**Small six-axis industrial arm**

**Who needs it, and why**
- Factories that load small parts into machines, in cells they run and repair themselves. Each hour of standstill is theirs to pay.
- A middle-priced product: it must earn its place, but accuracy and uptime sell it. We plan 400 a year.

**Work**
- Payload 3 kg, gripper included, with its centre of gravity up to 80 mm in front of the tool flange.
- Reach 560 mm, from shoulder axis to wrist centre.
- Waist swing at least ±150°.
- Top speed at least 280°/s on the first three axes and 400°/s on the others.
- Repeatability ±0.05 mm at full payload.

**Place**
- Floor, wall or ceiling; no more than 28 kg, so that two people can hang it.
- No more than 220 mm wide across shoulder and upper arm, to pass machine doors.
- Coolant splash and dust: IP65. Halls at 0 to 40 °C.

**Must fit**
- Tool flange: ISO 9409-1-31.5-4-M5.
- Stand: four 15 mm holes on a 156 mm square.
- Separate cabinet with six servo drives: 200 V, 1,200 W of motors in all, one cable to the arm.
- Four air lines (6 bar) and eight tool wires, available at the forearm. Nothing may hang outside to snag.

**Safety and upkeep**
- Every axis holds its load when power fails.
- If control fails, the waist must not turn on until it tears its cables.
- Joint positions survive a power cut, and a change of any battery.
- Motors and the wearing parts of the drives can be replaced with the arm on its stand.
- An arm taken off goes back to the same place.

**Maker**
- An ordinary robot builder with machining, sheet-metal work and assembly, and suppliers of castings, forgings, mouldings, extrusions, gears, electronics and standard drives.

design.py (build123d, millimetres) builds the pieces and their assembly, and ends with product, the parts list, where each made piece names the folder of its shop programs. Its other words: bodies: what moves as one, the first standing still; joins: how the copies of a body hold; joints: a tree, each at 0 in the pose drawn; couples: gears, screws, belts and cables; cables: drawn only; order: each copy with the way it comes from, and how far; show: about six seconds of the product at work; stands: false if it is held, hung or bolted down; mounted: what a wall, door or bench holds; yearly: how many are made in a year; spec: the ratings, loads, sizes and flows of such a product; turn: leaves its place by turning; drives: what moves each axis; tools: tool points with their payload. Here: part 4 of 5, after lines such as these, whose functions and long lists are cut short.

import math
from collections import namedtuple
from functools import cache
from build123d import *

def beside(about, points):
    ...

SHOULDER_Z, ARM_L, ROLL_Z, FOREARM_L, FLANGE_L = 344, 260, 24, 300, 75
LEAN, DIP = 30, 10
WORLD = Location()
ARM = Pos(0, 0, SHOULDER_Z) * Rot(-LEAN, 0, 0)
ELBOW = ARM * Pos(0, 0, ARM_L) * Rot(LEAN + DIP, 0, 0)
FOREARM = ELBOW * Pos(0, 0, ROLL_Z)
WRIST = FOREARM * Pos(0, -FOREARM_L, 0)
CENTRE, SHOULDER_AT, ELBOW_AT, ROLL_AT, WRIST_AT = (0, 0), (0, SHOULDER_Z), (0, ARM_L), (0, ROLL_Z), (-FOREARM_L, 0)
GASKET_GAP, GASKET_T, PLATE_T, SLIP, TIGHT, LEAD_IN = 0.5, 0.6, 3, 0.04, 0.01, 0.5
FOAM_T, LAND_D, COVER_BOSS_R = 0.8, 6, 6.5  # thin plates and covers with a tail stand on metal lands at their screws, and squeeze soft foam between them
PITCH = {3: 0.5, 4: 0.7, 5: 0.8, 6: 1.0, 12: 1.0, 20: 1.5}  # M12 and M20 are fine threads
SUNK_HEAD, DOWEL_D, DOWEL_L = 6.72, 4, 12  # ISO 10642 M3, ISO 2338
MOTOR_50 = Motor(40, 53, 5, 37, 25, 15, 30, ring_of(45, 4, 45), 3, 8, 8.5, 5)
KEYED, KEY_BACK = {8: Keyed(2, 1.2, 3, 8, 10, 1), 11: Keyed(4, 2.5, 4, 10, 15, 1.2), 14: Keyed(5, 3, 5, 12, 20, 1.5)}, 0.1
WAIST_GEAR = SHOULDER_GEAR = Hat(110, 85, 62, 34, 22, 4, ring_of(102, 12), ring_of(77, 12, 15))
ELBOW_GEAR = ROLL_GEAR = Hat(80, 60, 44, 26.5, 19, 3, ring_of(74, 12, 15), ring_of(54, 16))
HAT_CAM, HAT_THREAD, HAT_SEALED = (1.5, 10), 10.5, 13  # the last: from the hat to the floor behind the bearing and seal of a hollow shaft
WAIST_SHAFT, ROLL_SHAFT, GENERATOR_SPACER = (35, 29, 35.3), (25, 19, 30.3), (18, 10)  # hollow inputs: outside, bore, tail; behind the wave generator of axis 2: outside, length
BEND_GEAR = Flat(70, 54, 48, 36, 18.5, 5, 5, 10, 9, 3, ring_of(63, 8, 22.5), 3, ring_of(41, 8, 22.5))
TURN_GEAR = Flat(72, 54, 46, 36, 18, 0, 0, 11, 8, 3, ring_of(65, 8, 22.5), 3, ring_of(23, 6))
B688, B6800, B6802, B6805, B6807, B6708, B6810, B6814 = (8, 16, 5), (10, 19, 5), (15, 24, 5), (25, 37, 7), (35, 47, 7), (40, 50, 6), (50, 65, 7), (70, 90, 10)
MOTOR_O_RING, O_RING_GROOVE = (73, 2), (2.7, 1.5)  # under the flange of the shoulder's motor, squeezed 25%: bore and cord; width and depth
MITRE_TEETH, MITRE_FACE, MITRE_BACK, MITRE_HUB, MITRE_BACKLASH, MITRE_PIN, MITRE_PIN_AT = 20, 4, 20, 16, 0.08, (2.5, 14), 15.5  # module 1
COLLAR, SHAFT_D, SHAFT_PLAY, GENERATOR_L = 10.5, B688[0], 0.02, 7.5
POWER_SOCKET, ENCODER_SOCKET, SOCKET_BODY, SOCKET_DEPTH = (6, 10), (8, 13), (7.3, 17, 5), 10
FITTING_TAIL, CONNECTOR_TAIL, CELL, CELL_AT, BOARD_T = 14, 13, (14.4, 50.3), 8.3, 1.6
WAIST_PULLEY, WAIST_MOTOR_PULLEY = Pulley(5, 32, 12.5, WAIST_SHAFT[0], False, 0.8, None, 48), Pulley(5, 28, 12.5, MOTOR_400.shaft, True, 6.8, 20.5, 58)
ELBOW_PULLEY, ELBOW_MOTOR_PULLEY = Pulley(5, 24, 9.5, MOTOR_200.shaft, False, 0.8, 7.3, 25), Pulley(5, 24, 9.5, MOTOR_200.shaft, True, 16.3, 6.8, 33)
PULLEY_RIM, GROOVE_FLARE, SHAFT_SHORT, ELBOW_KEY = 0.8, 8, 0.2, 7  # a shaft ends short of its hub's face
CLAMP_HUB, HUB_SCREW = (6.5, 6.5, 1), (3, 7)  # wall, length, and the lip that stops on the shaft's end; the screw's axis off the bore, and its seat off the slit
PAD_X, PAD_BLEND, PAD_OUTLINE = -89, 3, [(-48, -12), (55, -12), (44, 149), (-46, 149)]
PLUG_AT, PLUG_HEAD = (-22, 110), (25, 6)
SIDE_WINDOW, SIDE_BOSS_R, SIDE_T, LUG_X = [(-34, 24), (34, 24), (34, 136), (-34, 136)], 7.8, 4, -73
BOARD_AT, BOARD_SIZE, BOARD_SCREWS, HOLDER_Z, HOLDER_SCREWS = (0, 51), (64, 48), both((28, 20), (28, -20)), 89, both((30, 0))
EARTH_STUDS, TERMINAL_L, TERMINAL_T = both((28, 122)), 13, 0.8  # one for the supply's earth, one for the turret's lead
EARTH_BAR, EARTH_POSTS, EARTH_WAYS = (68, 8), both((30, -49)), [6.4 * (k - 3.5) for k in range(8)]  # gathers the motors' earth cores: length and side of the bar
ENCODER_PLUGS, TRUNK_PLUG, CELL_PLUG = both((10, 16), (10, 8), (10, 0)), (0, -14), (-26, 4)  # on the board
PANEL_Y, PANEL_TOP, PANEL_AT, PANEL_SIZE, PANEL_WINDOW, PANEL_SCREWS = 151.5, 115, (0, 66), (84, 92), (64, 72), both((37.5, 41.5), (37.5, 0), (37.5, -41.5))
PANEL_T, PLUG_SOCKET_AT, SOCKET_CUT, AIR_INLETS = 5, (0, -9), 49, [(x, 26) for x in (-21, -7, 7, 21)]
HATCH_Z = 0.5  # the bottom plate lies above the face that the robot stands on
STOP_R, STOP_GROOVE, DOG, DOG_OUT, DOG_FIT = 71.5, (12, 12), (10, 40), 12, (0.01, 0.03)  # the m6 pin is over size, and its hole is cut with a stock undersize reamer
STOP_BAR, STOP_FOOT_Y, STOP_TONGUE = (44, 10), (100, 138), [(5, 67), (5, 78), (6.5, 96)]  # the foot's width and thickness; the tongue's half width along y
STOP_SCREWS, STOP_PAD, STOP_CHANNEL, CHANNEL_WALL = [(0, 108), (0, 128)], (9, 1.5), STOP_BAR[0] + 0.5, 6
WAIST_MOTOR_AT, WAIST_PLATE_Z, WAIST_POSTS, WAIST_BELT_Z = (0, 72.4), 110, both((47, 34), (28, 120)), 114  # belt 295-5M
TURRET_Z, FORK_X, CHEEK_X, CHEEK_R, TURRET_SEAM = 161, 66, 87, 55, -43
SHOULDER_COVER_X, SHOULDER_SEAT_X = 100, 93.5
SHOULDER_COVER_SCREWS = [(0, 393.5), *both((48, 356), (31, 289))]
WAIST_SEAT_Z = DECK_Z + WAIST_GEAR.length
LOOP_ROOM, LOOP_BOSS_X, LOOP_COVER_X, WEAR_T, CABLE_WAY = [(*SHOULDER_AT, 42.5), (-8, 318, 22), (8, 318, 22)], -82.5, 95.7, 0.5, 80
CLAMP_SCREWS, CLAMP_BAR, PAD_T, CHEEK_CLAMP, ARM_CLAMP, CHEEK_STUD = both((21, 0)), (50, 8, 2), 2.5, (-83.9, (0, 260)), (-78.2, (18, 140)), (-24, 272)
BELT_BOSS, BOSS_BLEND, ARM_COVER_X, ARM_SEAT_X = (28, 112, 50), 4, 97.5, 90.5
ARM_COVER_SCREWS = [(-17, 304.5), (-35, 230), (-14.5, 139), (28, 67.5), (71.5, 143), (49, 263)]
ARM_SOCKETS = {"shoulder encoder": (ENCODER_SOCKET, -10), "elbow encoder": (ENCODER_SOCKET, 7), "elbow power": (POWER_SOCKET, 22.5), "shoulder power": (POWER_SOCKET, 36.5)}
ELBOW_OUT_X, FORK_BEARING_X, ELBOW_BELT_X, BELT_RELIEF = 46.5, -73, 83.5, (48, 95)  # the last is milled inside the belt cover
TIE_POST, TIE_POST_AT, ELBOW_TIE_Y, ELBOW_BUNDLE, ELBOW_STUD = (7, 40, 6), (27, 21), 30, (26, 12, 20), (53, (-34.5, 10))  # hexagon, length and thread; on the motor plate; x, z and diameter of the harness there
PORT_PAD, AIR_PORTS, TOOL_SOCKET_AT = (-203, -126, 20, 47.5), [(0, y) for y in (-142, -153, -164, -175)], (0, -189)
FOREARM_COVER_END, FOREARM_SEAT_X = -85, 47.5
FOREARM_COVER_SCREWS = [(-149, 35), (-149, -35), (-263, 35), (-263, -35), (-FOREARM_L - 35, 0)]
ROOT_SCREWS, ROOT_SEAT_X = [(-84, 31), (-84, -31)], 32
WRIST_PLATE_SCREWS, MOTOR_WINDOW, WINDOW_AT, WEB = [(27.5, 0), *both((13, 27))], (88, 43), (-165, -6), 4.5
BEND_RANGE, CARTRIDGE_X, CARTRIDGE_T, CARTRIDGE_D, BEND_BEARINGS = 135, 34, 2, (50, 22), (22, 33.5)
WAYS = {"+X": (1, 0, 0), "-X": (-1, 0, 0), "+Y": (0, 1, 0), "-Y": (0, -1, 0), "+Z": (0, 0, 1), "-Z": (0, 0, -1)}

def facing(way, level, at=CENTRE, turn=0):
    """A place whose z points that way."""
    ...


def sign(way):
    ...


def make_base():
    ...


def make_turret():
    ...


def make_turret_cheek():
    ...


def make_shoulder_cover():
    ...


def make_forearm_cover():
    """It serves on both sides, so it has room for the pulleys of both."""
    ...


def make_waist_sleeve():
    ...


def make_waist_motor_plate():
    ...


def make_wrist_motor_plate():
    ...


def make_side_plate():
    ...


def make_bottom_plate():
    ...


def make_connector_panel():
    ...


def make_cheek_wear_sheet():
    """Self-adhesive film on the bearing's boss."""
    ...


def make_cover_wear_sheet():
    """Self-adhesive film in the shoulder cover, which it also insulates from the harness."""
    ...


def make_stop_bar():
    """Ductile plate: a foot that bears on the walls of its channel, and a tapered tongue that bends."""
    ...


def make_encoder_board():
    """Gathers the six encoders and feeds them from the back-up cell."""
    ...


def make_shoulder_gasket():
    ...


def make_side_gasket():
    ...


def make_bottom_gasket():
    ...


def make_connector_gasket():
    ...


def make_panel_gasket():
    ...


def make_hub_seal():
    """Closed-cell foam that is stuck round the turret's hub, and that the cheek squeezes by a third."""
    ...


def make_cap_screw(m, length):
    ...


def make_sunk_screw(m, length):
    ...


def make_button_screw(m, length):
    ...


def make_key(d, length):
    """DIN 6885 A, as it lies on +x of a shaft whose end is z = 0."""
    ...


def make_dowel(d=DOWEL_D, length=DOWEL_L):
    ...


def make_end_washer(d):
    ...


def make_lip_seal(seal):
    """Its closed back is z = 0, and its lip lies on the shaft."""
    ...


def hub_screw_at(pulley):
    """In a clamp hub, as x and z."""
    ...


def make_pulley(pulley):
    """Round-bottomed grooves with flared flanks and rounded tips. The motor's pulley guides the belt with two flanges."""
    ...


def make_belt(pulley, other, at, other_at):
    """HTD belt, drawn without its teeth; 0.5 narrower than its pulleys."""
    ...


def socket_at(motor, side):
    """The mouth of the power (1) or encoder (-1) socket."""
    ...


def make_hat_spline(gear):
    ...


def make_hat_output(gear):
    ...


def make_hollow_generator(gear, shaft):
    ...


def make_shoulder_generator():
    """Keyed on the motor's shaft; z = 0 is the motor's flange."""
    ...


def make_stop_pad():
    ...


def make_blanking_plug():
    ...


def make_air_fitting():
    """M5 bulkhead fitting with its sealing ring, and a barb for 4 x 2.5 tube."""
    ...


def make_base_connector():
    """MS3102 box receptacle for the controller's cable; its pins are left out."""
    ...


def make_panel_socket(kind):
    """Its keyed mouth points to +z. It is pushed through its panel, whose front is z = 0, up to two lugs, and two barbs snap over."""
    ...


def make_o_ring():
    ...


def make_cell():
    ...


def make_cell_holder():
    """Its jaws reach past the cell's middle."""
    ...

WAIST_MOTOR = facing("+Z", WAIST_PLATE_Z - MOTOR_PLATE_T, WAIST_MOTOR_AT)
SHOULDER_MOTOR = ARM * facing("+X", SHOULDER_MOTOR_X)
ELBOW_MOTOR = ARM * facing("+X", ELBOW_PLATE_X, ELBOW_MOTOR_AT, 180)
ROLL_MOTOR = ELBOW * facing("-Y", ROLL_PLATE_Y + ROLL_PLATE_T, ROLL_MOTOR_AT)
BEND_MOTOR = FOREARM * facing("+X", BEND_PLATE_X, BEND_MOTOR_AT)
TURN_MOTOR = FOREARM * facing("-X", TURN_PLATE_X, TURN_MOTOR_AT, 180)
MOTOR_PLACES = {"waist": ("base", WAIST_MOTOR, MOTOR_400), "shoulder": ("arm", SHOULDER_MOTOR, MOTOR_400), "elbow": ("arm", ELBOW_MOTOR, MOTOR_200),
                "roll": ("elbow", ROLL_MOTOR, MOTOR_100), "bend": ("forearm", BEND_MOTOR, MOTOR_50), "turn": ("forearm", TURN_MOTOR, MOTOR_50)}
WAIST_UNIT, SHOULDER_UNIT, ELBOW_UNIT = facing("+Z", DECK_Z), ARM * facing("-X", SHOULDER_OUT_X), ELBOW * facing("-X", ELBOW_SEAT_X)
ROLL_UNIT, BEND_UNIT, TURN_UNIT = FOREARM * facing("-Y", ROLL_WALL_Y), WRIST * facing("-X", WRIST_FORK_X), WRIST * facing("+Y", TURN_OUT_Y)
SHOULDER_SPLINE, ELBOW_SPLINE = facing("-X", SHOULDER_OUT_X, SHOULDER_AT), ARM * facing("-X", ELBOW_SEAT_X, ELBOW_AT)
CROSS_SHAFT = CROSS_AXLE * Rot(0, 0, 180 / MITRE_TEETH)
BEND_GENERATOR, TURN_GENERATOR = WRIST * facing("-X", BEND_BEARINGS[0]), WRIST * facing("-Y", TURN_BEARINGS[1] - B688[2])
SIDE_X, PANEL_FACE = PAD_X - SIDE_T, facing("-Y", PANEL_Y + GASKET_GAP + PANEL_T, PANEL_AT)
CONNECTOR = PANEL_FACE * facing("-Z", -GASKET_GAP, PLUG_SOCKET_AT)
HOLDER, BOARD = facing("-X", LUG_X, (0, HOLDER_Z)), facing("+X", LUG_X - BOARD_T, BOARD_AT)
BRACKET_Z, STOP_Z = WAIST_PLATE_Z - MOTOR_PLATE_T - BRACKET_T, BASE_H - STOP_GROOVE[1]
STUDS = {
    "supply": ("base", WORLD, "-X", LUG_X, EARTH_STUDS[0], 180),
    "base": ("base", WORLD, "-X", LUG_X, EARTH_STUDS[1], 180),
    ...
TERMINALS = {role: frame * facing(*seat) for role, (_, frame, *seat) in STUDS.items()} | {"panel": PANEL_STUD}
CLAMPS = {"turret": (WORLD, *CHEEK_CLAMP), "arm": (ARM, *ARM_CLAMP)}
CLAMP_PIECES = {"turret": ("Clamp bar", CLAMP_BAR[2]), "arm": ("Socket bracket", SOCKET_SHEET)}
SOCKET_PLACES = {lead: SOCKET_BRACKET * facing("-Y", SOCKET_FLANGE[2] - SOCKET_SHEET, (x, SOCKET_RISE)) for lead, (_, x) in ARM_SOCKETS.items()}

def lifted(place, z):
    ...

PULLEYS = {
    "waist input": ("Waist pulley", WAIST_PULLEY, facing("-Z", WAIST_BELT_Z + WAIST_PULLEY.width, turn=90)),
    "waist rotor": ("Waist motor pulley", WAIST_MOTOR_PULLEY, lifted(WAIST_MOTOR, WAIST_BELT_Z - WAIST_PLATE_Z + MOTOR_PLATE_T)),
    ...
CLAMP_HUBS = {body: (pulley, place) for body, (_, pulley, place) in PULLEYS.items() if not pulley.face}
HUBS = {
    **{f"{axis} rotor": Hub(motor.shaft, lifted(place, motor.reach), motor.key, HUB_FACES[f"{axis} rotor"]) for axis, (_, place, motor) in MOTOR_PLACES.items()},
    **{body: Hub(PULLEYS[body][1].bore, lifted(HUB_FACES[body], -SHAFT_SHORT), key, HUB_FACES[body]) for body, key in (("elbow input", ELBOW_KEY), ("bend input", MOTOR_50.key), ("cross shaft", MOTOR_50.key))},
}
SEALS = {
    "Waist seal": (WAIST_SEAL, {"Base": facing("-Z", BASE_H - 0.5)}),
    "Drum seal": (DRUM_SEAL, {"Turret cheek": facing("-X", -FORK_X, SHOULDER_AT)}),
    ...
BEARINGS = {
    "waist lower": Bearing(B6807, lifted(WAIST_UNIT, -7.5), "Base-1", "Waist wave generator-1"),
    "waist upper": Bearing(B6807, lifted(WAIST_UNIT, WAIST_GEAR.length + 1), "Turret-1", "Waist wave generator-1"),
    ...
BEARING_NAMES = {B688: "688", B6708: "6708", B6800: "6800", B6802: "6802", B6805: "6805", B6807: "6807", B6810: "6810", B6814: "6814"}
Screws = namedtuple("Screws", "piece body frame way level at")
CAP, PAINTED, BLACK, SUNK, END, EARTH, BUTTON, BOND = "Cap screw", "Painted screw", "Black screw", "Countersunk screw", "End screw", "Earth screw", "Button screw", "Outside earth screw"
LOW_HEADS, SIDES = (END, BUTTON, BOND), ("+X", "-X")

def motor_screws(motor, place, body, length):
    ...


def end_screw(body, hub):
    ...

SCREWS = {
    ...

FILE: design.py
    "turn output": Screws((CAP, 3, 10), "flange", TURN_UNIT, "+Z", TURN_GEAR.disc, TURN_GEAR.out_holes),
    "turn motor": motor_screws(MOTOR_50, TURN_MOTOR, "forearm", 8),
    "turn plate": Screws((CAP, 3, 8), "forearm", TURN_MOTOR, "+Z", PLATE_T, WRIST_PLATE_SCREWS),
    "turn generator": Screws((CAP, 3, 8), "turn input", TURN_GENERATOR, "+Z", GENERATOR_L, [CENTRE]),
    **{f"{body} end": end_screw(body, hub) for body, hub in HUBS.items()},
    **{f"{body} hub": Screws((CAP, 3, 16), body, place, "+Y", HUB_SCREW[1], [hub_screw_at(pulley)]) for body, (pulley, place) in CLAMP_HUBS.items()},
    **{f"{role} stud": Screws((EARTH, 4, 8 if role != "forearm" else 6), body, frame, way, level + sign(way) * TERMINAL_T, [at]) for role, (body, frame, way, level, at, _) in STUDS.items()},
    **{f"{body} clamp": Screws((BUTTON, 3, 8), body, frame, "-X", x - CLAMP_PIECES[body][1], beside(at, CLAMP_SCREWS)) for body, (frame, x, at) in CLAMPS.items()},
    **{f"shoulder cover {way}": Screws((PAINTED, 4, 12), "turret", WORLD, way, sign(way) * SHOULDER_SEAT_X, SHOULDER_COVER_SCREWS) for way in SIDES},
    **{f"arm cover {way}": Screws((PAINTED, 4, 12), "arm", ARM, way, sign(way) * ARM_SEAT_X, ARM_COVER_SCREWS) for way in SIDES},
    **{f"forearm cover {way}": Screws((PAINTED, 3, 10), "forearm", FOREARM, way, sign(way) * FOREARM_SEAT_X, FOREARM_COVER_SCREWS) for way in SIDES},
    # The root screws only fill the tapped holes for a user's bracket
    **{f"root {way}": Screws((PAINTED, 3, 8), "forearm", FOREARM, way, sign(way) * ROOT_SEAT_X, ROOT_SCREWS) for way in SIDES},
}


def screws(kind, m, length):
    shape = (make_sunk_screw if kind == SUNK else make_button_screw if kind in LOW_HEADS else make_cap_screw)(m, length)
    return [s.frame * facing(s.way, s.level, at) * shape for s in SCREWS.values() if s.piece == (kind, m, length) for at in s.at]


def rings(size, make):
    return [b.place * make(size) for b in BEARINGS.values() if b.size == size]


def pulleys(size):
    return [place * make_pulley(size) for _, pulley, place in PULLEYS.values() if pulley == size]


def keys(d, length):
    return [hub.end * make_key(d, length) for hub in HUBS.values() if (hub.d, hub.key) == (d, length)]


def end_washers(d):
    return [hub.face * make_end_washer(d) for hub in HUBS.values() if hub.d == d]


def seals(name):
    size, seats = SEALS[name]
    return [place * make_lip_seal(size) for place in seats.values()]


def sockets(kind):
    return [SOCKET_PLACES[lead] * make_panel_socket(kind) for lead, (own, _) in ARM_SOCKETS.items() if own == kind]


def both_sides(frame, seam, shape, thickness=GASKET_T):
    """A gasket in the middle of its gap, on either side."""
    return [frame * facing("+X", way * (seam + GASKET_GAP / 2) - thickness / 2) * shape for way in (1, -1)]


# ======== Product ========
def first(*names):
    return [f"{name}-1" for name in names]


def several(name, count):
    return [f"{name}-{k + 1}" for k in range(count)]


def numbered(names):
    """The copy for each role, from the name of its piece."""
    return {role: f"{name}-{list(names.values())[:k + 1].count(name)}" for k, (role, name) in enumerate(names.items())}


def screw_name(piece):
    """Thread lock holds each screw against shaking and seals its hole; earth screws go in dry."""
    return "{} M{}x{}".format(*piece) + ", thread lock" * (piece[0] not in (EARTH, BOND))


def screws_of(role):
    piece, roles = SCREWS[role].piece, list(SCREWS)
    before = sum(len(SCREWS[other].at) for other in roles[:roles.index(role)] if SCREWS[other].piece == piece)
    return [f"{screw_name(piece)}-{before + k + 1}" for k in range(len(SCREWS[role].at))]


def rings_of(role):
    """Inner ring, outer ring."""
    size = BEARINGS[role].size
    number = [other for other, bearing in BEARINGS.items() if bearing.size == size].index(role) + 1
    return [f"{ring} ring {BEARING_NAMES[size]}-{number}" for ring in ("Inner", "Outer")]


def point(frame, *at):
    return [round(v, 3) for v in (frame * Pos(*at)).position]


def heading(frame, way):
    return [round(v, 6) for v in (frame * Pos(*WAYS.get(way, way))).position - frame.position]


def thread(male, d, start, end):
    return {"male": male, "d": d, "pitch": PITCH[d], "from": list(start), "to": list(end)}


def made(name, material, finish):
    fine = {"Side plate": {"threads": [thread(False, 20, (*PLUG_AT, 0), (*PLUG_AT, SIDE_T - GASKET_GAP))]}}
    return {"folder": name.lower().replace(" ", "_"), "material": material, "finish": finish} | fine.get(name, {})


YELLOW, DARK = "#f7ab1e paint", "#2e2e30 paint"
# The foundry delivers the castings that carry load solution treated and aged to T6
CAST, ALLOY, SHEET, STEEL, MILD, RUBBER = "aluminium A356", "aluminium 6061-T6", "aluminium 5052-H32", "steel C45", "mild steel S235", "rubber NBR"
MADE = [
    (CAST, DARK, ["Base"]),
    (CAST, YELLOW, ["Turret", "Turret cheek", "Shoulder cover", "Upper arm", "Arm side", "Arm belt cover", "Arm cable cover", "Elbow housing", "Elbow cover", "Forearm", "Forearm cover", "Wrist body"]),
    (ALLOY, "aluminium", ["Waist sleeve", "Bend cartridge", "Waist motor plate", "Elbow motor plate", "Roll motor plate"]),
    (STEEL, "steel", ["Bend shaft", "Cross shaft", "Turn shaft", "Mitre spacer", "Generator spacer"]),
    (STEEL, "blackened steel", ["Tool flange"]),
    ("stainless steel 420", "steel", ["Drum track", "Fork track", "Cross cartridge"]),
    ("stainless steel 303", "steel", ["Roll sleeve"]),
    ("structural steel S355", "zinc steel", ["Stop bar"]),
    ("acetal (POM)", "white plastic", ["Shoulder liner", "Elbow liner"]),
    (SHEET, DARK, ["Side plate", "Bottom plate", "Connector panel"]),
    (MILD, "zinc steel", ["Wrist motor plate", "Clamp bar", "Socket bracket", "Harness bracket", "Bearing retainer"]),
    ("PET", "white plastic", ["Cheek wear sheet", "Cover wear sheet"]),
    (RUBBER, "black rubber", ["Arm gasket", "Elbow gasket", "Panel gasket", "Connector gasket"]),
    ("foam", "black rubber", ["Side gasket", "Bottom gasket", "Shoulder gasket", "Forearm gasket", "Hub seal"]),
    ("FR4", "green plastic", ["Encoder board"]),
]
MOTOR_PARTS, GEAR_PARTS = ("Stator", "Rotor", "Brake", "Encoder"), ("circular spline", "flexspline", "wave generator")
# Watts: rated N m, the brake's N m, grams of its parts
MOTORS = {400: (1.27, 2.5, (1180, 330, 450, 40)), 200: (0.64, 1.3, (650, 190, 350, 60)), 100: (0.32, 0.32, (390, 80, 120, 30)), 50: (0.16, 0.32, (290, 50, 110, 30))}
# Torques are the lesser of what the reducer bears and what the motor gives through it at 65%, after the belt (97%) and the drag of the input's seals and bearings:
#   waist (1.27 x 32/28 x 0.97 - 0.14) x 80 x 0.65 = 66 N m, with the motor at 5790 rpm at top speed; roll (0.32 x 36/24 x 0.97 - 0.07) x 50 x 0.65 = 12.9 N m, at 6000 rpm
# Axis: watts and number of the motor; kind, size and ratio of the reducer and grams of its parts; range from the pose; rated and peak N m; degrees a second
Drive = namedtuple("Drive", "watts number kind size ratio grams range rated peak speed")
# With the forearm rolled 25 to 80 degrees off square its corners come near the crotch, and the controller ends the elbow's forward swing 2 degrees early
# The reducers and the mitre gears are packed with strain wave grease for life
DRIVES = {
    "waist": Drive(400, 1, "hollow hat", 25, 80, (520, 600, 320), (-170, 170), 63, 137, 380),
    "shoulder": Drive(400, 2, "hat", 25, 80, (520, 600, 170), (LEAN - 100, LEAN + 136), 63, 137, 325),
    "elbow": Drive(200, 1, "high-torque hat", 17, 80, (220, 290, 130), (-210 - LEAN - DIP, 66 - LEAN - DIP), 29, 56, 390),
    "roll": Drive(100, 1, "hollow hat", 17, 50, (220, 290, 120), (-200, 200), 12, 34, 480),
    "bend": Drive(50, 1, "flat", 14, 80, (210, 105, 35), (-BEND_RANGE, BEND_RANGE), 5.4, 16, 550),
    "turn": Drive(50, 2, "flat", 14, 50, (255, 90, 35), (-360, 360), 3.7, 12, 800),
}


def end_thread(d, end):
    return thread(False, KEYED[d].screw, (0, 0, end), (0, 0, end - KEYED[d].screw_l))


def hub_thread(pulley):
    x, z = hub_screw_at(pulley)
    return thread(False, 3, (x, -0.5, z), (x, -math.sqrt((pulley.bore / 2 + CLAMP_HUB[0]) ** 2 - x**2), z))


BOUGHT_THREADS = {
    **{f"{axis} circular spline": [thread(False, gear.screw, (*p, 0), (*p, HAT_THREAD)) for p in gear.inner_holes] for axis, gear in (("Waist", WAIST_GEAR), ("Shoulder", SHOULDER_GEAR), ("Elbow", ELBOW_GEAR), ("Roll", ROLL_GEAR))},
    "Bend flexspline": [thread(False, BEND_GEAR.out_screw, (*p, 0), (*p, BEND_GEAR.disc)) for p in BEND_GEAR.out_holes],
    "Elbow wave generator": [end_thread(ELBOW_PULLEY.bore, ELBOW_BELT_X + ELBOW_PULLEY.face - SHAFT_SHORT)],
    **{f"Rotor {DRIVES[axis].watts} W": [end_thread(motor.shaft, motor.reach)] for axis, (_, _, motor) in MOTOR_PLACES.items()},
    **{PULLEYS[body][0]: [hub_thread(pulley)] for body, (pulley, _) in CLAMP_HUBS.items()},
    "Tie post": [thread(True, 4, (0, 0, 0), (0, 0, -TIE_POST[2]))],
}
BELTS = {"Waist belt": "295-5M-12", "Elbow belt": "435-5M-9", "Roll belt": "183-3M-6", "Bend belt": "396-3M-6", "Turn belt": "309-3M-6"}
# Seals or shields, and grams. The fast hollow inputs run in their gears' grease, on shielded bearings and between low-friction lips (0.03 N a mm)
THIN_BEARINGS = {B6708: ("2RS", 23), B6805: ("ZZ", 22), B6807: ("ZZ", 29), B6810: ("2RS", 52), B6814: ("2RS", 134)}
FAST_SEALS = ("Waist input seal", "Roll input seal")
SOCKET_COPIES = numbered({lead: f"{lead.split()[1].title()} socket" for lead in ARM_SOCKETS})
PULLEY_COPIES = numbered({body: name for body, (name, _, _) in PULLEYS.items()})
KEY_COPIES = numbered({body: "Key {0}x{0}x{1}".format(KEYED[hub.d].key, hub.key) for body, hub in HUBS.items()})
WASHER_COPIES = numbered({body: f"End washer M{KEYED[hub.d].screw}" for body, hub in HUBS.items()})
TERMINAL_COPIES = numbered(dict.fromkeys(TERMINALS, "Earth terminal"))
SEAL_COPIES = {f"{name}-{k}": f"{housing}-1" for name, (_, seats) in SEALS.items() for k, housing in enumerate(seats, 1)}


def motor_of(axis):
    """Stator, rotor, brake, encoder."""
    return [f"{part} {DRIVES[axis].watts} W-{DRIVES[axis].number}" for part in MOTOR_PARTS]


def gear_of(axis):
    """Circular spline, flexspline, wave generator."""
    return [f"{axis.title()} {part}-1" for part in GEAR_PARTS]


def bought_pieces():
    out = {}
    for watts, (torque, holds, grams) in MOTORS.items():
        name = f"AC servo motor 200 V {watts} W {torque} N m (peak x3) 6000 rpm with oil seal, keyed shaft, 24 V brake {holds} N m and 17-bit absolute encoder"
        out |= {f"{part} {watts} W": {"bought": name, "finish": finish, "material": "steel", "grams": g} for part, g, finish in zip(MOTOR_PARTS, grams, ("black paint", "steel", "black paint", "dark red plastic"))}
    for axis, drive in DRIVES.items():
        name = f"strain wave reducer, {drive.kind} unit with crossed roller bearing, size {drive.size}, ratio {drive.ratio}"
        for piece, g in zip((f"{axis.title()} {part}" for part in GEAR_PARTS), drive.grams):
            out[piece] = {"bought": name, "finish": "blackened steel" if axis == "turn" else "steel", "material": "steel", "grams": g}
    for size, number in BEARING_NAMES.items():
        for ring, share in (("Inner", 0.35), ("Outer", 0.65)):
            shut, grams = THIN_BEARINGS.get(size, ("", 0))
            own = {"bought": "thin-section ball bearing {}-{} {}x{}x{}".format(number, shut, *size), "finish": "steel", "material": "steel", "grams": round(share * grams)}
            out[f"{ring} ring {number}"] = own if grams else {"bought": f"BEARING {number}"}
    for kind, m, length in {s.piece for s in SCREWS.values()}:
        standard, finish = "ISO10642" if kind == SUNK else "ISO7380" if kind in LOW_HEADS else "ISO4762", YELLOW if kind == PAINTED else "steel" if kind in (CAP, END) else "blackened steel"
        out[screw_name((kind, m, length))] = {"bought": f"{standard} M{m}x{length}", "finish": finish}
    out |= {name: {"bought": "rotary lip seal {}x{}x{}".format(*size), "finish": "black rubber", "material": RUBBER, "grams": round(size[1] * size[2] / 55, 1)} for name, (size, _) in SEALS.items()}
    for name in FAST_SEALS:
        out[name] |= {"bought": out[name]["bought"] + ", low-friction lip without spring", "material": "rubber FKM"}
    out |= {name: {"bought": f"HTD timing belt {size}", "finish": "black rubber", "material": "rubber CR", "grams": round(int(size[:3]) * int(size[7:]) / 400)} for name, size in BELTS.items()}
    for name, pulley, _ in PULLEYS.values():
        kind = f"{'flanged, ' * pulley.flanged}bore {pulley.bore} with {'keyway' if pulley.face else 'clamp hub'}"
        out[name] = {"bought": f"HTD timing pulley {pulley.teeth}-{pulley.pitch}M, {kind}", "finish": "aluminium", "material": "aluminium", "grams": pulley.grams}
    for body, hub in HUBS.items():
        seat, key, washer = KEYED[hub.d], KEY_COPIES[body].rpartition("-")[0], WASHER_COPIES[body].rpartition("-")[0]
        out[key] = {"bought": f"parallel key DIN 6885 A {key.split()[1]}", "finish": "steel", "material": "steel", "grams": round(seat.key**2 * hub.key / 135, 1)}
        out[washer] = {"bought": f"large washer DIN 9021 type, M{seat.screw} x {seat.washer} x {seat.washer_t}", "finish": "steel", "material": "steel", "grams": round(seat.washer**2 * seat.washer_t / 175, 1)}
    out["Tie post"] = {"bought": f"hexagon standoff M4 x {TIE_POST[1]}, male end", "finish": "nickel", "material": "brass", "grams": 14}
    for piece, threads in BOUGHT_THREADS.items():
        out[piece]["threads"] = threads
    fitting = {"bought": "M5 bulkhead air fitting for 4 mm tube", "finish": "nickel", "material": "brass", "grams": 3, "threads": [thread(True, 5, (0, 0, 0), (0, 0, -9))]}
    return dict(sorted(out.items())) | {
        "Dowel": {"bought": f"ISO2338 {DOWEL_D}x{DOWEL_L}"},
        "Mitre pin": {"bought": "coiled spring pin ISO 8750 {}x{}".format(*MITRE_PIN), "finish": "steel", "material": "steel", "grams": 0.3},
        "Earth nut": {"bought": "ISO4032 M4"},
        "Mitre gear": {"bought": f"mitre gear, module 1, {MITRE_TEETH} teeth, hardened and lapped", "finish": "steel", "material": "steel", "grams": 15},
        "Stop dog": {"bought": "hardened dowel pin ISO 8734 {}x{}".format(*DOG), "finish": "steel", "material": "steel", "grams": 24},
        "Stop pad": {"bought": "self-adhesive polyurethane bumper {0} x {0} x {1}".format(*STOP_PAD), "finish": "black rubber", "material": "TPU", "grams": 0.2},
        "Blanking plug": {"bought": "M20x1.5 blanking plug", "finish": "nickel", "material": "brass", "grams": 38, "threads": [thread(True, 20, (0, 0, 0), (0, 0, -7))]},
        "Air inlet": fitting,
        "Air port": fitting,
        "Tool socket": {"bought": "M12 panel socket, 8 poles, 30 V 2 A, IP67", "finish": "nickel", "material": "brass", "grams": 18, "threads": [thread(True, 12, (0, 0, 0), (0, 0, -10))]},
        "Base connector": {"bought": "sealed circular panel connector MS3102E32-414P, 52 poles, 250 V 13 A, keyed", "finish": "dark grey paint", "material": "aluminium", "grams": 110},
        "Cell holder": {"bought": "clip holder for one AA cell", "finish": "black plastic", "material": "PP", "grams": 5},
        "Back-up cell": {"bought": "primary lithium cell LS14500, 3.6 V, AA size", "finish": "white plastic", "material": "steel", "grams": 17},
        "Earth terminal": {"bought": "serrated ring terminal M4, for one or two leads of 1.5 mm2", "finish": "tin", "material": "copper", "grams": 1},
        "Earth bar": {"bought": f"brass earth bar {EARTH_BAR[1]} x {EARTH_BAR[1]}, {len(EARTH_WAYS)} screw terminals for 0.25 to 6 mm2", "finish": "nickel", "material": "brass", "grams": 32},
        **{name: {"bought": f"keyed latching panel socket, 3 mm pitch, {poles} poles, 600 V 8.5 A", "finish": "black plastic", "material": "PA6", "grams": 1.5} for name, (poles, _) in (("Power socket", POWER_SOCKET), ("Encoder socket", ENCODER_SOCKET))},
        "Motor O-ring": {"bought": "ORING {}x{}".format(*MOTOR_O_RING), "finish": "black rubber", "material": RUBBER},
        "Clamp pad": {"bought": "self-adhesive foam tape 8 x 4", "finish": "black rubber", "material": "foam", "grams": 0.2},
        **dict.fromkeys(("Base tie", "Elbow tie", "Forearm tie"), {"bought": "cable tie 140 x 3.6", "finish": "black plastic", "material": "PA6", "grams": 0.4}),
    }


def bodies():
    def fixed(axis):
        return [motor_of(axis)[k] for k in (0, 2, 3)]

    out = {
        "base": [*first("Base", "Waist circular spline"), *fixed("waist")],
        "turret": [*first("Turret", "Turret cheek", "Waist flexspline", "Waist sleeve", "Shoulder circular spline", "Stop dog", "Hub seal", "Clamp bar", "Clamp pad", "Cheek wear sheet", "Cover wear sheet"),
                   *several("Shoulder cover", 2), *several("Shoulder gasket", 2), *several("Dowel", 2)],
        "arm": [*first("Upper arm", "Arm side", "Arm belt cover", "Arm cable cover", "Shoulder flexspline", "Drum track", "Shoulder liner", "Elbow circular spline", "Elbow motor plate", "Elbow belt"),
                *several("Arm gasket", 2), *several("Dowel", 4)[2:], *first("Socket bracket", "Motor O-ring"), "Clamp pad-2", *SOCKET_COPIES.values(), *fixed("shoulder"), *fixed("elbow")],
        "elbow": [*first("Elbow housing", "Elbow cover", "Elbow gasket", "Elbow flexspline", "Fork track", "Elbow liner", "Roll circular spline", "Roll motor plate", "Roll belt", "Tie post", "Elbow tie"), *fixed("roll")],
        "forearm": [*first("Forearm", "Roll flexspline", "Roll sleeve", "Forearm tie", "Tool socket", "Bend flexspline", "Bend cartridge", "Bend belt", "Turn belt"),
                    *several("Forearm cover", 2), *several("Forearm gasket", 2), *several("Air port", len(AIR_PORTS)), *several("Wrist motor plate", 2), *fixed("bend"), *fixed("turn")],
        "wrist": first("Wrist body", "Bend circular spline", "Cross cartridge", "Bearing retainer", "Turn circular spline"),
        "flange": first("Tool flange", "Turn flexspline"),
        **{f"{axis} rotor": [motor_of(axis)[1]] for axis in DRIVES},
        **{f"{axis} input": [gear_of(axis)[2]] for axis in ("waist", "elbow", "roll")},
        "bend input": first("Bend shaft", "Bend wave generator"),
        "cross shaft": first("Cross shaft", "Mitre gear", "Mitre pin"),
        "turn input": [*first("Turn shaft", "Turn wave generator", "Mitre spacer"), "Mitre gear-2", "Mitre pin-2"],
    }
    out["shoulder rotor"] += first("Shoulder wave generator", "Generator spacer")
    for body, copy in [*PULLEY_COPIES.items(), *KEY_COPIES.items(), *WASHER_COPIES.items(), *((stud[0], TERMINAL_COPIES[role]) for role, stud in STUDS.items())]:
        out[body].append(copy)
    for copy, seat in seated():
        next(copies for copies in out.values() if seat in copies).append(copy)
    for role, fixing in SCREWS.items():
        out[fixing.body] += screws_of(role)
    return out


def seated():
    """Bearing rings and seals, each with what it sits in or on."""
    return [*((ring, seat) for role, bearing in BEARINGS.items() for ring, seat in zip(rings_of(role), (bearing.shaft, bearing.housing))), *SEAL_COPIES.items()]


def hinge(name, on, moves, place):
    limits = {"range": list(DRIVES[name].range)} if name in DRIVES else {}
    return {"name": name, "type": "hinge", "on": on, "moves": moves, "at": point(place, 0, 0, 0), "axis": heading(place, "+Z"), **limits}


def reduction(axis, follower, output, way=1):
    """output: the part of the reducer that turns against the motor's link, the circular spline (0) or the flexspline (1); way: -1 where that is the link before the joint."""
    ratio = DRIVES[axis].ratio
    return {"follows": follower, "drive": axis, "ratio": way * (-ratio if output else ratio + 1), "between": [gear_of(axis)[2], gear_of(axis)[output]], "unit": True}


def belted(axis, driver):
    return {"follows": f"{axis} rotor", "drive": driver, "between": [PULLEY_COPIES[f"{axis} rotor"], PULLEY_COPIES[driver]], "belt": f"{axis.title()} belt-1"}


def put(copies, frame=None, way=None, travel=300):
    copies = [copy if copy[0] == "@" or copy.rpartition("-")[2].isdigit() else f"{copy}-1" for copy in ([copies] if isinstance(copies, str) else copies)]
    return {"put": copies} | ({"from": heading(frame, way), "travel": travel} if way else {})


def led_in(copy, frame, *moves):
    """By several straight moves (way, travel), from its place outward."""
    return put(copy) | {"path": [[round(travel * v, 3) for v in heading(frame, way)] for way, travel in moves]}


def screw_in(role, travel=300):
    return put(screws_of(role), SCREWS[role].frame, SCREWS[role].way, travel)


def press_in(role, way, travel=300):
    return put(rings_of(role), BEARINGS[role].place, way, travel)


def keyed_on(body, hub):
    end = HUBS[body].end
    return [led_in(KEY_COPIES[body], end, ("+X", 4), ("+Z", 100)), put(hub, end, "+Z"), put(WASHER_COPIES[body], end, "+Z"), screw_in(f"{body} end")]


def pulley_on(body):
    return keyed_on(body, PULLEY_COPIES[body])


def earthed(role):
    return [put(TERMINAL_COPIES[role], TERMINALS[role], "+Z"), screw_in(f"{role} stud")]


def belt_on(axis):
    return put(f"{axis.title()} belt") | {"in_place": "wound"}


def tied(name):
    return put(name) | {"in_place": "tied"}


def group(name, *steps):
    return {"group": name, "steps": list(steps)}


def motor_group(axis, plate, place, *more):
    return group(f"{axis} motor", put(motor_of(axis)), put(plate, place, "+Z"), screw_in(f"{axis} motor"), *pulley_on(f"{axis} rotor"), *more)


def closed_by(gasket_copy, cover_copy, role):
    frame, way = SCREWS[role].frame, SCREWS[role].way
    return [put(gasket_copy, frame, way), put(cover_copy, frame, way), screw_in(role)]


# The harness is no piece. The motors of axes 2 and 3 get their short leads on the bench; these are led out through the side piece's window as it closes the arm, and their sockets snap into the bracket.
# The harness is threaded after the cheek and the liners, then clamped, tied, earthed and plugged into those sockets, in the open under the cable cover. Its tubes and tool lead are joined through
# the forearm's empty windows, and only then do the wrist's motors go in, whose plugs are pushed on through the windows over their tails
ORDER = [
    group("turn shaft", put("Turn shaft"), press_in("turn rear", "-Z"), press_in("turn front", "+Z")),
    group("tool gear", put(gear_of("turn")[:2]), put("Tool flange", WRIST, "-Y"), screw_in("turn output")),
    group("wrist", put("Wrist body"), put("@turn shaft", WRIST, "-Y"), led_in("Mitre spacer", WRIST, ("+Y", 20), ("+X", 100)), led_in("Mitre gear-2", WRIST, ("+Y", 13), ("+X", 100)), put("Mitre pin-2", WRIST, "+X"),
          put("Bearing retainer", WRIST, "-Y"), put("Turn wave generator", WRIST, "-Y"), screw_in("turn generator"), put("@tool gear", WRIST, "-Y"), screw_in("turn spline"), put(gear_of("bend"), WRIST, "+X"), screw_in("bend spline")),
    *(group(f"{name} shaft", put(f"{name.title()} shaft"), press_in(f"{name} outer", "-Z")) for name in ("bend", "cross")),
    group("bend cartridge", put("Bend cartridge"), put("Wrist input seal-1", WRIST, "+X"), press_in("bend inner", "-Z"), put("@bend shaft", WRIST, "+X")),
    group("cross cartridge", put("Cross cartridge"), put("Wrist input seal-2", WRIST, "-X"), press_in("wrist", "-Z"), press_in("cross inner", "-Z"), put("@cross shaft", WRIST, "-X"),
          put("Mitre gear", WRIST, "+X"), put("Mitre pin", CROSS_SHAFT, "+X")),
    group("roll gear", put(gear_of("roll")), press_in("roll front", "+Z"), press_in("roll rear", "-Z")),
    group("forearm", put("Forearm"), put("Roll sleeve", FOREARM, "+Y"), put("Roll input seal-2", FOREARM, "+Y"), put("@roll gear", FOREARM, "+Y"), screw_in("roll output"),
          put("@wrist", FOREARM, "-Y"), put("@bend cartridge", FOREARM, "+X"), screw_in("bend output"), screw_in("bend generator"), *pulley_on("bend input"),
          put("Wrist seal", FOREARM, "-X"), put("@cross cartridge", FOREARM, "-X"), screw_in("cross cartridge"), *pulley_on("cross shaft"),
          put([*several("Air port", len(AIR_PORTS)), "Tool socket"], FOREARM, "+Z"), screw_in("root +X"), screw_in("root -X")),
    motor_group("roll", "Roll motor plate", ROLL_MOTOR, put("Tie post", ELBOW, "+Y")),
    group("elbow gear", put(gear_of("elbow")), press_in("elbow outer", "+Z"), press_in("elbow inner", "-Z")),
    group("elbow", put("Elbow housing"), put("Fork track", ELBOW, "-X"), put("Roll input seal-1", ELBOW, "-Y"), put("Roll seal", ELBOW, "-Y"), put("@forearm", ELBOW, "-Y"), screw_in("roll spline"),
          led_in("Roll pulley", ELBOW, ("+Y", 25), ("-Z", 5), ("+Y", 150)), screw_in("roll input hub"), put("@roll motor", ELBOW, "+Y"), belt_on("roll"), screw_in("roll plate"), put("@elbow gear", ELBOW, "+X"), screw_in("elbow output")),
    group("shoulder motor", put(motor_of("shoulder")), put("Generator spacer", ARM, "+X"), *keyed_on("shoulder rotor", "Shoulder wave generator")),
    motor_group("elbow", "Elbow motor plate", ELBOW_MOTOR),
    group("arm side", put("Arm side"), put("Drum track", ARM, "-X"), press_in("elbow", "+Z"), put("Fork seal", ARM, "+X")),
    group("arm", put("Upper arm"), put(several("Dowel", 4)[2:], ARM, "-X"), put(gear_of("shoulder")[:2], ARM, "+X"), screw_in("shoulder ring"), put("Motor O-ring", ARM, "-X"), put("@shoulder motor", ARM, "-X"), screw_in("shoulder motor"),
          put("Elbow input seal", ARM, "-X"), put("Elbow seal", ARM, "-X"), put("@elbow", ARM, "-X"), screw_in("elbow spline"), *pulley_on("elbow input"),
          put("@elbow motor", ARM, "+X"), belt_on("elbow"), screw_in("elbow plate"), put("@arm side", ARM, "-X"), screw_in("arm outer"), screw_in("arm inner"), put("Elbow liner", ARM, "-X")),

    group("waist gear", put(gear_of("waist")), press_in("waist upper", "+Z"), press_in("waist lower", "-Z")),
    # The turret lies upside down and is warmed to 60 C for its reducer, so the upper bearing drops onto its floor with no force through the balls
    group("turret", put("Turret"), put(several("Dowel", 2), WORLD, "-X"), put(["Waist sleeve", "Stop dog"], WORLD, "-Z"), put("Waist input seal-2", WORLD, "-Z"),
          put("@waist gear", WORLD, "-Z"), screw_in("waist output")),
    group("cheek", put("Turret cheek"), press_in("shoulder", "+Z"), put("Drum seal", WORLD, "+X")),
    group("lined cover", put("Shoulder cover-2"), put("Cover wear sheet", WORLD, "+X")),
    *(group(f"{body} clamp", put(CLAMP_PIECES[body][0]), put(f"Clamp pad-{k}", WORLD, "+X")) for k, body in enumerate(CLAMPS, 1)),
    group("stop bar", put("Stop bar"), *(put(f"Stop pad-{k}", WORLD, way) for k, way in enumerate(SIDES, 1))),
    motor_group("waist", "Waist motor plate", WAIST_MOTOR),
    motor_group("bend", "Wrist motor plate-1", BEND_MOTOR),
    motor_group("turn", "Wrist motor plate-2", TURN_MOTOR),
    group("panel", put("Connector panel"), put(several("Air inlet", len(AIR_INLETS)), WORLD, "+Y"), *closed_by("Connector gasket", "Base connector", "connector"), screw_in("panel stud"),
          put(TERMINAL_COPIES["panel"], WORLD, "-Y"), put("Earth nut", WORLD, "-Y")),
    put("Base"), put("Waist input seal-1", WORLD, "+Z"), put("Waist seal", WORLD, "+Z"), screw_in("earth"),
    put("@turret", WORLD, "+Z"), screw_in("waist spline"), put("@stop bar", WORLD, "+Y"), screw_in("stop bar"), put("Waist pulley", WORLD, "-Z"), screw_in("waist input hub"),
    put("@waist motor", WORLD, "-Z"), belt_on("waist"), screw_in("waist plate"), put(["Harness bracket", "Earth bar"], WORLD, "-Z"), screw_in("bracket"), screw_in("earth bar"),
    put("@arm", WORLD, "-X"), screw_in("shoulder spline"), put("Hub seal", WORLD, "-X"), put("@cheek", WORLD, "-X"), screw_in("cheek"), put(["Shoulder liner", "Cheek wear sheet"], WORLD, "-X"),
    put(["@turret clamp", "@arm clamp"], WORLD, "-X"), screw_in("turret clamp"), screw_in("arm clamp"), tied("Base tie"), tied("Elbow tie"), tied("Forearm tie"),
    *(led_in(copy, SOCKET_PLACES[lead], ("-Z", 9), ("+Y", 100)) for lead, copy in SOCKET_COPIES.items()),
    *(step for role in STUDS for step in earthed(role)),
    put("@bend motor", FOREARM, "+X"), belt_on("bend"), screw_in("bend plate"), put("@turn motor", FOREARM, "-X"), belt_on("turn"), screw_in("turn plate"),
    put(["Encoder board", "Cell holder"], WORLD, "-X"), screw_in("board"), screw_in("holder"), put("Back-up cell", WORLD, "-X"),
    *closed_by("Panel gasket", "@panel", "panel"), *closed_by("Bottom gasket", "Bottom plate", "bottom plate"), *closed_by("Side gasket", "Side plate", "side plate"), put("Blanking plug", WORLD, "-X"),
    *closed_by("Elbow gasket", "Elbow cover", "elbow cover"),
    *(step for k, way in enumerate(SIDES, 1) for step in closed_by(f"Forearm gasket-{k}", f"Forearm cover-{k}", f"forearm cover {way}")),
    *closed_by("Arm gasket-1", "Arm belt cover", "arm cover +X"), *closed_by("Arm gasket-2", "Arm cable cover", "arm cover -X"),
    *closed_by("Shoulder gasket-1", "Shoulder cover-1", "shoulder cover +X"), *closed_by("Shoulder gasket-2", "@lined cover", "shoulder cover -X"),
]


# ======== Harness ========
# As in arms of this kind the leads have no jackets: each is loose, greased ETFE cores in an open braid, which wind round each other where a joint twists.
# A core at the edge of the roll's bundle then shears by 1%. Every joint has a clamp or tie of its own on either side, and a loop or arch between them.
# At the shoulder the leads fan out between the wear sheets and arch over the axis itself, so that the arm twists them and doesn't draw them to and fro:
# each is 3 to 12 longer than its tautest way at the worst angle, and its way over the axis changes by less than 10 through the range
POWER, ENCODER, AIR, PLAIN, GREEN_YELLOW = "orange plastic", "green plastic", "blue plastic", "black plastic", "yellow green plastic"
TRUNK_D, EARTH_D, CORE_D, BEND_R = 7, 2.5, 1.5, 3.05  # the last is the bend radius, in diameters
# Diameter, and place across and through the round bundle; the last ten go on through the forearm's sleeve, and fill 54% of it
LANES = {
    "shoulder power": (6, -7.9, 4.4), "elbow power": (6, -6.8, -4.4), "shoulder encoder": (4, 8.4, -5.7), "elbow encoder": (4, 8.4, 2.7), "roll power": (4.5, -2.8, 5.6), "roll encoder": (4, 6.2, 6),
    "bend power": (4.5, 6.1, -1), "turn power": (4.5, 3.6, 2.6), "bend encoder": (4, -4.6, 0.8), "turn encoder": (4, 1.4, 6.1),
    "air 1": (4, -2.3, -2.5), "air 2": (4, -0.6, 1.9), "air 3": (4, 1.5, -1.5), "air 4": (4, 4.1, -4.6), "tool": (3.5, -0.9, -6.4), "earth": (EARTH_D, 2, -6.9),
}
# Corners of the bundle's middle line: how its two ways lie there, how far it is spread flat, and how its edges droop round the shoulder's encoder
Corner = namedtuple("Corner", "body frame middle across through spread droop", defaults=(1, 0))
ALONG_X, ALONG_Y, UPRIGHT = (1, 0, 0), (0, 1, 0), (0, 0, -1)
RUN = {
    "base": Corner("base", WORLD, (0, 0, 0), ALONG_Y, ALONG_X),
    "waist arch": Corner("turret", WORLD, (0, 0, 226), ALONG_Y, (1, 0, 1)),
    "cheek": Corner("turret", WORLD, (-74, 0, 209), ALONG_Y, (1, 0, 1), 1.7),
    "turret clamp": Corner("turret", WORLD, (-76.1, 0, 271), ALONG_Y, ALONG_X, 1.7),
    "cover": Corner("turret", WORLD, (-89.2, -2, 296), ALONG_Y, ALONG_X, 1.6),
    "fan": Corner("turret", WORLD, (-87.5, 0, 317), ALONG_Y, ALONG_X, 2.8),
    "axis": Corner("turret", WORLD, (-87.4, 0, SHOULDER_Z), ALONG_Y, (1, 0, 0.2), 0.9),
    "drum": Corner("arm", ARM, (-55, 0, 31), ALONG_Y, (1.1, 0, 0.6), 3.3, 0.03),
    "window": Corner("arm", ARM, (-52, 9, 73), ALONG_Y, ALONG_X, 1.7),
    "arm clamp": Corner("arm", ARM, (-70.1, 18, 104), ALONG_Y, ALONG_X, 1.7),
    "arm": Corner("arm", ARM, (-70.1, 18, 185), ALONG_Y, ALONG_X, 1.7),
    "arm cover": Corner("arm", ARM, (-85, 4, 220), ALONG_Y, ALONG_X, 1.5),
    "fork": Corner("arm", ARM, (-85, 0, ARM_L), ALONG_Y, (1, 0, -1), 1.3),
    "elbow": Corner("elbow", ELBOW, (-48, 0, 0), ALONG_Y, UPRIGHT, 1.1),
    "over the motor": Corner("elbow", ELBOW, (-24, 9, 7), ALONG_Y, UPRIGHT, 1.5),
    "elbow tie": Corner("elbow", ELBOW, (ELBOW_BUNDLE[0], 7, ELBOW_BUNDLE[1]), (-1, 0.5, 0), UPRIGHT),
    "loop": Corner("elbow", ELBOW, (ELBOW_BUNDLE[0], 64, ELBOW_BUNDLE[1]), (-1, 0.5, 0), UPRIGHT),
    "roll": Corner("elbow", ELBOW, (0, 64, ROLL_Z), (-1, 0.5, 0), UPRIGHT),
    "forearm": Corner("forearm", FOREARM, (0, -100, 0), (-1, 0, 0), UPRIGHT),
}
# The last corner that a motor's lead shares with the bundle, and its own corners from there. Those of axes 2 and 3 turn back beyond the arm's clamp into the bracket's sockets, so that no plug takes a pull
BRANCHES = {
    "shoulder power": ("arm clamp", (-68, 5, 160), (-89, 7, 196)),
    "elbow power": ("arm clamp", (-72, 6, 145), (-74, 6, 166)),
    "shoulder encoder": ("arm clamp", (-73, 32, 149), (-80, 28, 177)),
    "elbow encoder": ("arm clamp", (-68, 32, 147), (-66, 43, 174), (-84, 29, 180)),
    "roll power": ("elbow tie", (31, 41, 6)),
    "roll encoder": ("elbow tie", (-8, 41, 6)),
    "bend power": ("forearm", (-25, -105, 21)),
    "turn power": ("forearm", (4, -92, 31)),
    "bend encoder": ("forearm", (-7, -133, 22)),
    "turn encoder": ("forearm", (25, -130, 20)),
    "air 1": ("forearm", (2, -112, 14)),
    "air 2": ("forearm", (-8, -126, 14)),
    "air 3": ("forearm", (-15, -125, 18)),
    "air 4": ("forearm", (7, -112, 21)),
    "tool": ("forearm", (21, -102, 15)),
    "waist encoder": ((-49, 113, 16),),
    "to supply": ((-62, 43, 94),),
    "to panel": ((-46, -20, 76), (-46, 117, 76), (-12, 117, 76), (0, 135, 89)),
    "from base": ((-61, -23, 96), (-19, -2, 81)),
    "to turret": ((-79, 4, 267),),
    "from turret": ((-91, -6, 284),),
    "to arm": ((-74, 19, 147),),
    "from arm": ((-89, 18, 206),),
    "to elbow": ((15, 23, 23), (-18, 39, 5)),
    "from elbow": ((-5, 63, 17), (-1, 58, 28)),
    "to forearm": ((-17, -93, 14),),
}
# The short leads from the tails of those sockets, through the window to the motors
MOTOR_LEADS = {
    "shoulder power": ((-73, 44, 115), (-46, 21, 82)),
    "elbow power": ((-64, 35, 92), (-45, 26, 61)),
    "shoulder encoder": ((-79, 3, 121), (-45, -9, 75)),
    "elbow encoder": ((-75, 33, 96), (-62, 38, 84), (-34, 34, 66)),
}
# From the rear panel round the waist motor: how far beside and behind it the leads pass, and the height of each
PASSING_X, PASSING_Y = 46, 121
PASSING = {"shoulder power": 26, "elbow power": 32.5, "roll power": 38, "bend power": 43, "turn power": 48, "tool": 52.5, "air 1": 57, "air 2": 61.5, "air 3": 66, "air 4": 70.5, "waist earth": 20}


def world(frame, at):
    return (frame * Pos(*at)).position


def lane(lead, start="base", end="forearm"):
    """The corners of one lead in the bundle."""
    (_, u, v), names = LANES[lead], list(RUN)
    corners = [RUN[name] for name in names[names.index(start):names.index(end) + 1]]
    return [(c.body, world(c.frame, Vector(c.middle) + Vector(c.across) * u * c.spread + Vector(c.through) * v / c.spread - Vector(0, 0, c.droop * (u * c.spread) ** 2))) for c in corners]


def cable(d, finish, corners):
    """Straight runs between the corners, and a bend at each."""
    ways = [(b - a).normalized() for (_, a), (_, b) in zip(corners, corners[1:])]
    through = [(*corners[0], ways[0])]
    for (body, here), arriving, leaving in zip(corners[1:], ways, ways[1:]):
        reach = BEND_R * d * math.tan(math.radians(max(arriving.get_angle(leaving), 20)) / 2)
        through += [(body, here - arriving * reach, arriving), (body, here + leaving * reach, leaving)]
    through.append((*corners[-1], ways[-1]))
    return {"d": d, "finish": finish, "through": [[body, [round(v, 2) for v in at], [round(v, 4) for v in way]] for body, at, way in through]}


def inside(body, *points):
    frame = next(corner.frame for corner in RUN.values() if corner.body == body)
    return [(body, world(frame, at)) for at in points]


def past_waist_motor(start, side, z, y):
    """From the rear panel, round the motor, to the middle of the base."""
    return inside("base", start, (start[0], PASSING_Y, start[2]), (side * PASSING_X, PASSING_Y, z), (side * PASSING_X, y, z))


def up_from(corners, z):
    _, under = corners[0]
    return inside("base", (under.X, under.Y, z)) + corners[1:]


def plugged(axis, side, lead):
    """The last bend and the plug at a motor's power (1) or encoder (-1) socket."""
    body, place, motor = MOTOR_PLACES[axis]
    mouth = socket_at(motor, side)
    return [(body, world(place, mouth + Vector(0, lead, 0))), (body, world(place, mouth - Vector(0, 3, 0)))]


def to_plug(lead):
    axis, kind = lead.split()
    return plugged(axis, 1 if kind == "power" else -1, BEND_R * LANES[lead][0] + 1)


def socketed(lead, way):
    """The last bend and the end of a lead, in the mouth (1) or at the tail (-1) of its socket in the arm's bracket."""
    _, length, front = SOCKET_BODY
    face, end = (front, front - SOCKET_DEPTH) if way > 0 else (front - length,) * 2
    return [("arm", world(SOCKET_PLACES[lead], (0, 0, z))) for z in (face + way * BEND_R * LANES[lead][0], end)]


def to_motor(axis, kind):
    lead = f"{axis} {kind}"
    last, *own = BRANCHES[lead]
    return lane(lead, end=last) + inside(MOTOR_PLACES[axis][0], *own) + (socketed(lead, 1) if lead in ARM_SOCKETS else to_plug(lead))


def motor_leads():
    return [cable(LANES[lead][0], POWER if "power" in lead else ENCODER, socketed(lead, -1)[::-1] + inside("arm", *own) + to_plug(lead)) for lead, own in MOTOR_LEADS.items()]


def to_pad(lead, port):
    last, *own = BRANCHES[lead]
    tail = PORT_PAD[3] - FITTING_TAIL
    return lane(lead, end=last) + inside("forearm", *own, (*port, tail - BEND_R * LANES[lead][0] - 0.3), (*port, tail))


def on_board(at, height):
    return ("base", world(BOARD, (*at, BOARD_T + height)))


def from_panel(lead, finish, start, corners):
    return cable(LANES[lead][0], finish, past_waist_motor(start, 1, PASSING[lead], corners[0][1].Y) + up_from(corners, PASSING[lead]))


def crimped(role):
    """The last bend of an earth lead, and its end in the barrel of a ring terminal."""
    body = STUDS[role][0] if role in STUDS else "base"
    return [(body, world(TERMINALS[role], (0, y - TERMINAL_L, 2.1))) for y in (-BEND_R * EARTH_D, 3)]


def to_bar(way, d, z):
    """From this height up to the earth bar, and into one of its ways."""
    x, y, top = EARTH_WAYS[way], EARTH_POSTS[0][1], WAIST_PLATE_Z - EARTH_BAR[1] / 2
    before = y + EARTH_BAR[1] / 2 + BEND_R * d + 1
    return inside("base", (x, before, z), (x, before, top), (x, y - 2, top))


def earth_core(way, lead):
    """From the bar into a motor's orange lead in the base, and on inside it to its plug."""
    corner, rising = (inside("base", (x, LANES[lead][1], PASSING[lead])) for x in (PASSING_X, LANES[lead][2]))
    core = cable(CORE_D, GREEN_YELLOW, to_bar(way, CORE_D, PASSING[lead])[::-1] + corner + rising)
    rest = cable(LANES[lead][0], POWER, corner + up_from(to_motor(*lead.split()), PASSING[lead]))
    return core | {"through": core["through"][:-1] + rest["through"][1:]}


def earth_cores():
    """Of the six motors."""
    plug, z = plugged("waist", 1, 5)[-1][1], PASSING["waist earth"]
    waist = cable(CORE_D, GREEN_YELLOW, past_waist_motor(tuple(plug), 1, z, -20) + to_bar(len(EARTH_WAYS) - 1, CORE_D, z))
    return [*(earth_core(way, f"{axis} power") for way, axis in enumerate(list(DRIVES)[:0:-1], 2)), waist]


def earth_leads(pin_y, pin_z):
    """From the connector to the supply's stud and to the bar, and from the bar to the panel; and from the base's second stud on from link to link."""
    own = {role: (inside(STUDS[role][0], *BRANCHES[f"to {role}"]), inside(STUDS[role][0], *BRANCHES.get(f"from {role}", ()))) for role in STUDS if role != "base"}
    supply, bond, rising = crimped("supply"), crimped("base"), lane("earth", end="cheek")
    runs = [past_waist_motor((-14, pin_y, pin_z + 11), -1, 80, 60) + own["supply"][0] + supply,
            past_waist_motor((-14, pin_y, pin_z + 6), -1, 72, -25) + to_bar(0, EARTH_D, 72),
            to_bar(1, EARTH_D, 76)[::-1] + inside("base", *BRANCHES["to panel"]) + crimped("panel"),
            bond[::-1] + inside("base", *BRANCHES["from base"]) + up_from(rising, 76) + own["turret"][0] + crimped("turret")]
    for before, start, end, after in (("turret", "cover", "arm clamp", "arm"), ("arm", "arm cover", "elbow tie", "elbow"), ("elbow", "forearm", "forearm", "forearm")):
        runs.append(crimped(before)[::-1] + own[before][1] + lane("earth", start, end) + own[after][0] + crimped(after))
    return [cable(EARTH_D, GREEN_YELLOW, run) for run in runs]


def cables():
    panel_y, (_, pin_z), axes = PANEL_Y + GASKET_GAP + PANEL_T, beside(PANEL_AT, [PLUG_SOCKET_AT])[0], list(DRIVES)[1:]
    pin_y = panel_y - CONNECTOR_TAIL
    pins = [(8, pin_y, pin_z + z) for z in (-13, -6.5, -0.5, 4.5, 9.5, 14)]
    out = [cable(LANES["shoulder power"][0], POWER, inside("base", (6, pin_y, pin_z - 20), (6, pin_y - 7, pin_z - 20)) + plugged("waist", 1, 5))]
    out += [from_panel(f"{axis} power", POWER, pin, to_motor(axis, "power")) for axis, pin in zip(axes, pins)]
    for axis, plug in zip(axes, ENCODER_PLUGS):
        out.append(cable(LANES[f"{axis} encoder"][0], ENCODER, [on_board(plug, 0), on_board(plug, 25), *up_from(to_motor(axis, "encoder"), BOARD_AT[1] + plug[1])]))
    plug = ENCODER_PLUGS[-1]
    out.append(cable(LANES["shoulder encoder"][0], ENCODER, [on_board(plug, 0), on_board(plug, 20), *inside("base", *BRANCHES["waist encoder"]), *plugged("waist", -1, 13.5)]))
    z = BOARD_AT[1] + TRUNK_PLUG[1]
    out.append(cable(TRUNK_D, PLAIN, past_waist_motor((-2, pin_y, z + 6), -1, z, TRUNK_PLUG[0]) + [on_board(TRUNK_PLUG, 0)]))
    for k, (inlet, port) in enumerate(zip(beside(PANEL_AT, AIR_INLETS), AIR_PORTS), 1):
        out.append(from_panel(f"air {k}", AIR, (inlet[0], panel_y - FITTING_TAIL, inlet[1]), to_pad(f"air {k}", port)))
    out.append(from_panel("tool", PLAIN, pins[-1], to_pad("tool", TOOL_SOCKET_AT)))
    for way, finish, rise in ((-1, "red plastic", 14), (1, PLAIN, 11)):
        plug, end = (CELL_PLUG[0], CELL_PLUG[1] + way), world(HOLDER, (way * (CELL[1] / 2 - 2), 0, 0))
        over = [(LUG_X + rise, BOARD_AT[0] + CELL_PLUG[0], end.Z - 10)] * (way > 0)
        out.append(cable(CORE_D, finish, [on_board(plug, 0), on_board(plug, rise), *inside("base", *over, (LUG_X + rise, end.Y, end.Z), end)]))
    return out + earth_leads(pin_y, pin_z) + earth_cores() + motor_leads()


if __name__ == "__main__":
    shoulder_cover, forearm_cover, wrist_plate = make_shoulder_cover(), make_forearm_cover(), make_wrist_motor_plate()
    squeeze, foam_squeeze = (GASKET_T - GASKET_GAP) / 2, (FOAM_T - GASKET_GAP) / 2
    assembly = Compound(children=[
        WORLD * make_base(),  # Base-1
        facing("+X", SIDE_X) * make_side_plate(),  # Side plate-1
        facing("+X", PAD_X - GASKET_GAP - foam_squeeze) * make_side_gasket(),  # Side gasket-1
        facing("-X", SIDE_X, PLUG_AT) * make_blanking_plug(),  # Blanking plug-1
        Pos(0, 0, HATCH_Z) * make_bottom_plate(),  # Bottom plate-1
        Pos(0, 0, HATCH_Z + PLATE_T - foam_squeeze) * make_bottom_gasket(),  # Bottom gasket-1
        PANEL_FACE * make_connector_panel(),  # Connector panel-1
        lifted(PANEL_FACE, PANEL_T - squeeze) * make_panel_gasket(),  # Panel gasket-1
        CONNECTOR * make_base_connector(),  # Base connector-1
        lifted(CONNECTOR, -GASKET_GAP - squeeze) * make_connector_gasket(),  # Connector gasket-1
        *[PANEL_FACE * facing("-Z", 0, at) * make_air_fitting() for at in AIR_INLETS],  # Air inlet
        BOARD * make_encoder_board(),  # Encoder board-1
        HOLDER * make_cell_holder(),  # Cell holder-1
        HOLDER * facing("+X", -CELL[1] / 2, (0, CELL_AT)) * make_cell(),  # Back-up cell-1
        Pos(0, 0, STOP_Z) * make_stop_bar(),  # Stop bar-1
        *[facing(way, sign(way) * STOP_TONGUE[0][0], (STOP_R + 0.5, STOP_Z + STOP_BAR[1] / 2)) * make_stop_pad() for way in SIDES],  # Stop pad
        Pos(0, -STOP_R, TURRET_Z - DOG_OUT) * make_dowel(DOG[0] + DOG_FIT[0], DOG[1]),  # Stop dog-1
        WAIST_MOTOR * make_waist_motor_plate(),  # Waist motor plate-1
        WAIST_UNIT * make_hat_spline(WAIST_GEAR),  # Waist circular spline-1
        WAIST_UNIT * make_hat_output(WAIST_GEAR),  # Waist flexspline-1
        WAIST_UNIT * make_hollow_generator(WAIST_GEAR, WAIST_SHAFT),  # Waist wave generator-1
        Pos(0, 0, WAIST_BELT_Z) * make_belt(WAIST_PULLEY, WAIST_MOTOR_PULLEY, CENTRE, WAIST_MOTOR_AT),  # Waist belt-1
        WORLD * make_turret(),  # Turret-1
        WORLD * make_turret_cheek(),  # Turret cheek-1
        Pos(0, 0, TURRET_Z) * make_hub_seal(),  # Hub seal-1
        Pos(0, 0, WAIST_SEAT_Z + HAT_SEALED) * make_waist_sleeve(),  # Waist sleeve-1
        *[Rot(0, 0, turn) * shoulder_cover for turn in (0, 180)],  # Shoulder cover
        *both_sides(WORLD, CHEEK_X, make_shoulder_gasket(), FOAM_T),  # Shoulder gasket
        facing("+X", LOOP_BOSS_X - WEAR_T) * make_cheek_wear_sheet(),  # Cheek wear sheet-1
        facing("+X", -LOOP_COVER_X) * make_cover_wear_sheet(),  # Cover wear sheet-1
        lifted(SHOULDER_MOTOR, O_RING_GROOVE[1] / 2) * make_o_ring(),  # Motor O-ring-1
        SHOULDER_SPLINE * make_hat_spline(SHOULDER_GEAR),  # Shoulder circular spline-1
        SHOULDER_UNIT * make_hat_output(SHOULDER_GEAR),  # Shoulder flexspline-1
        SHOULDER_MOTOR * make_shoulder_generator(),  # Shoulder wave generator-1
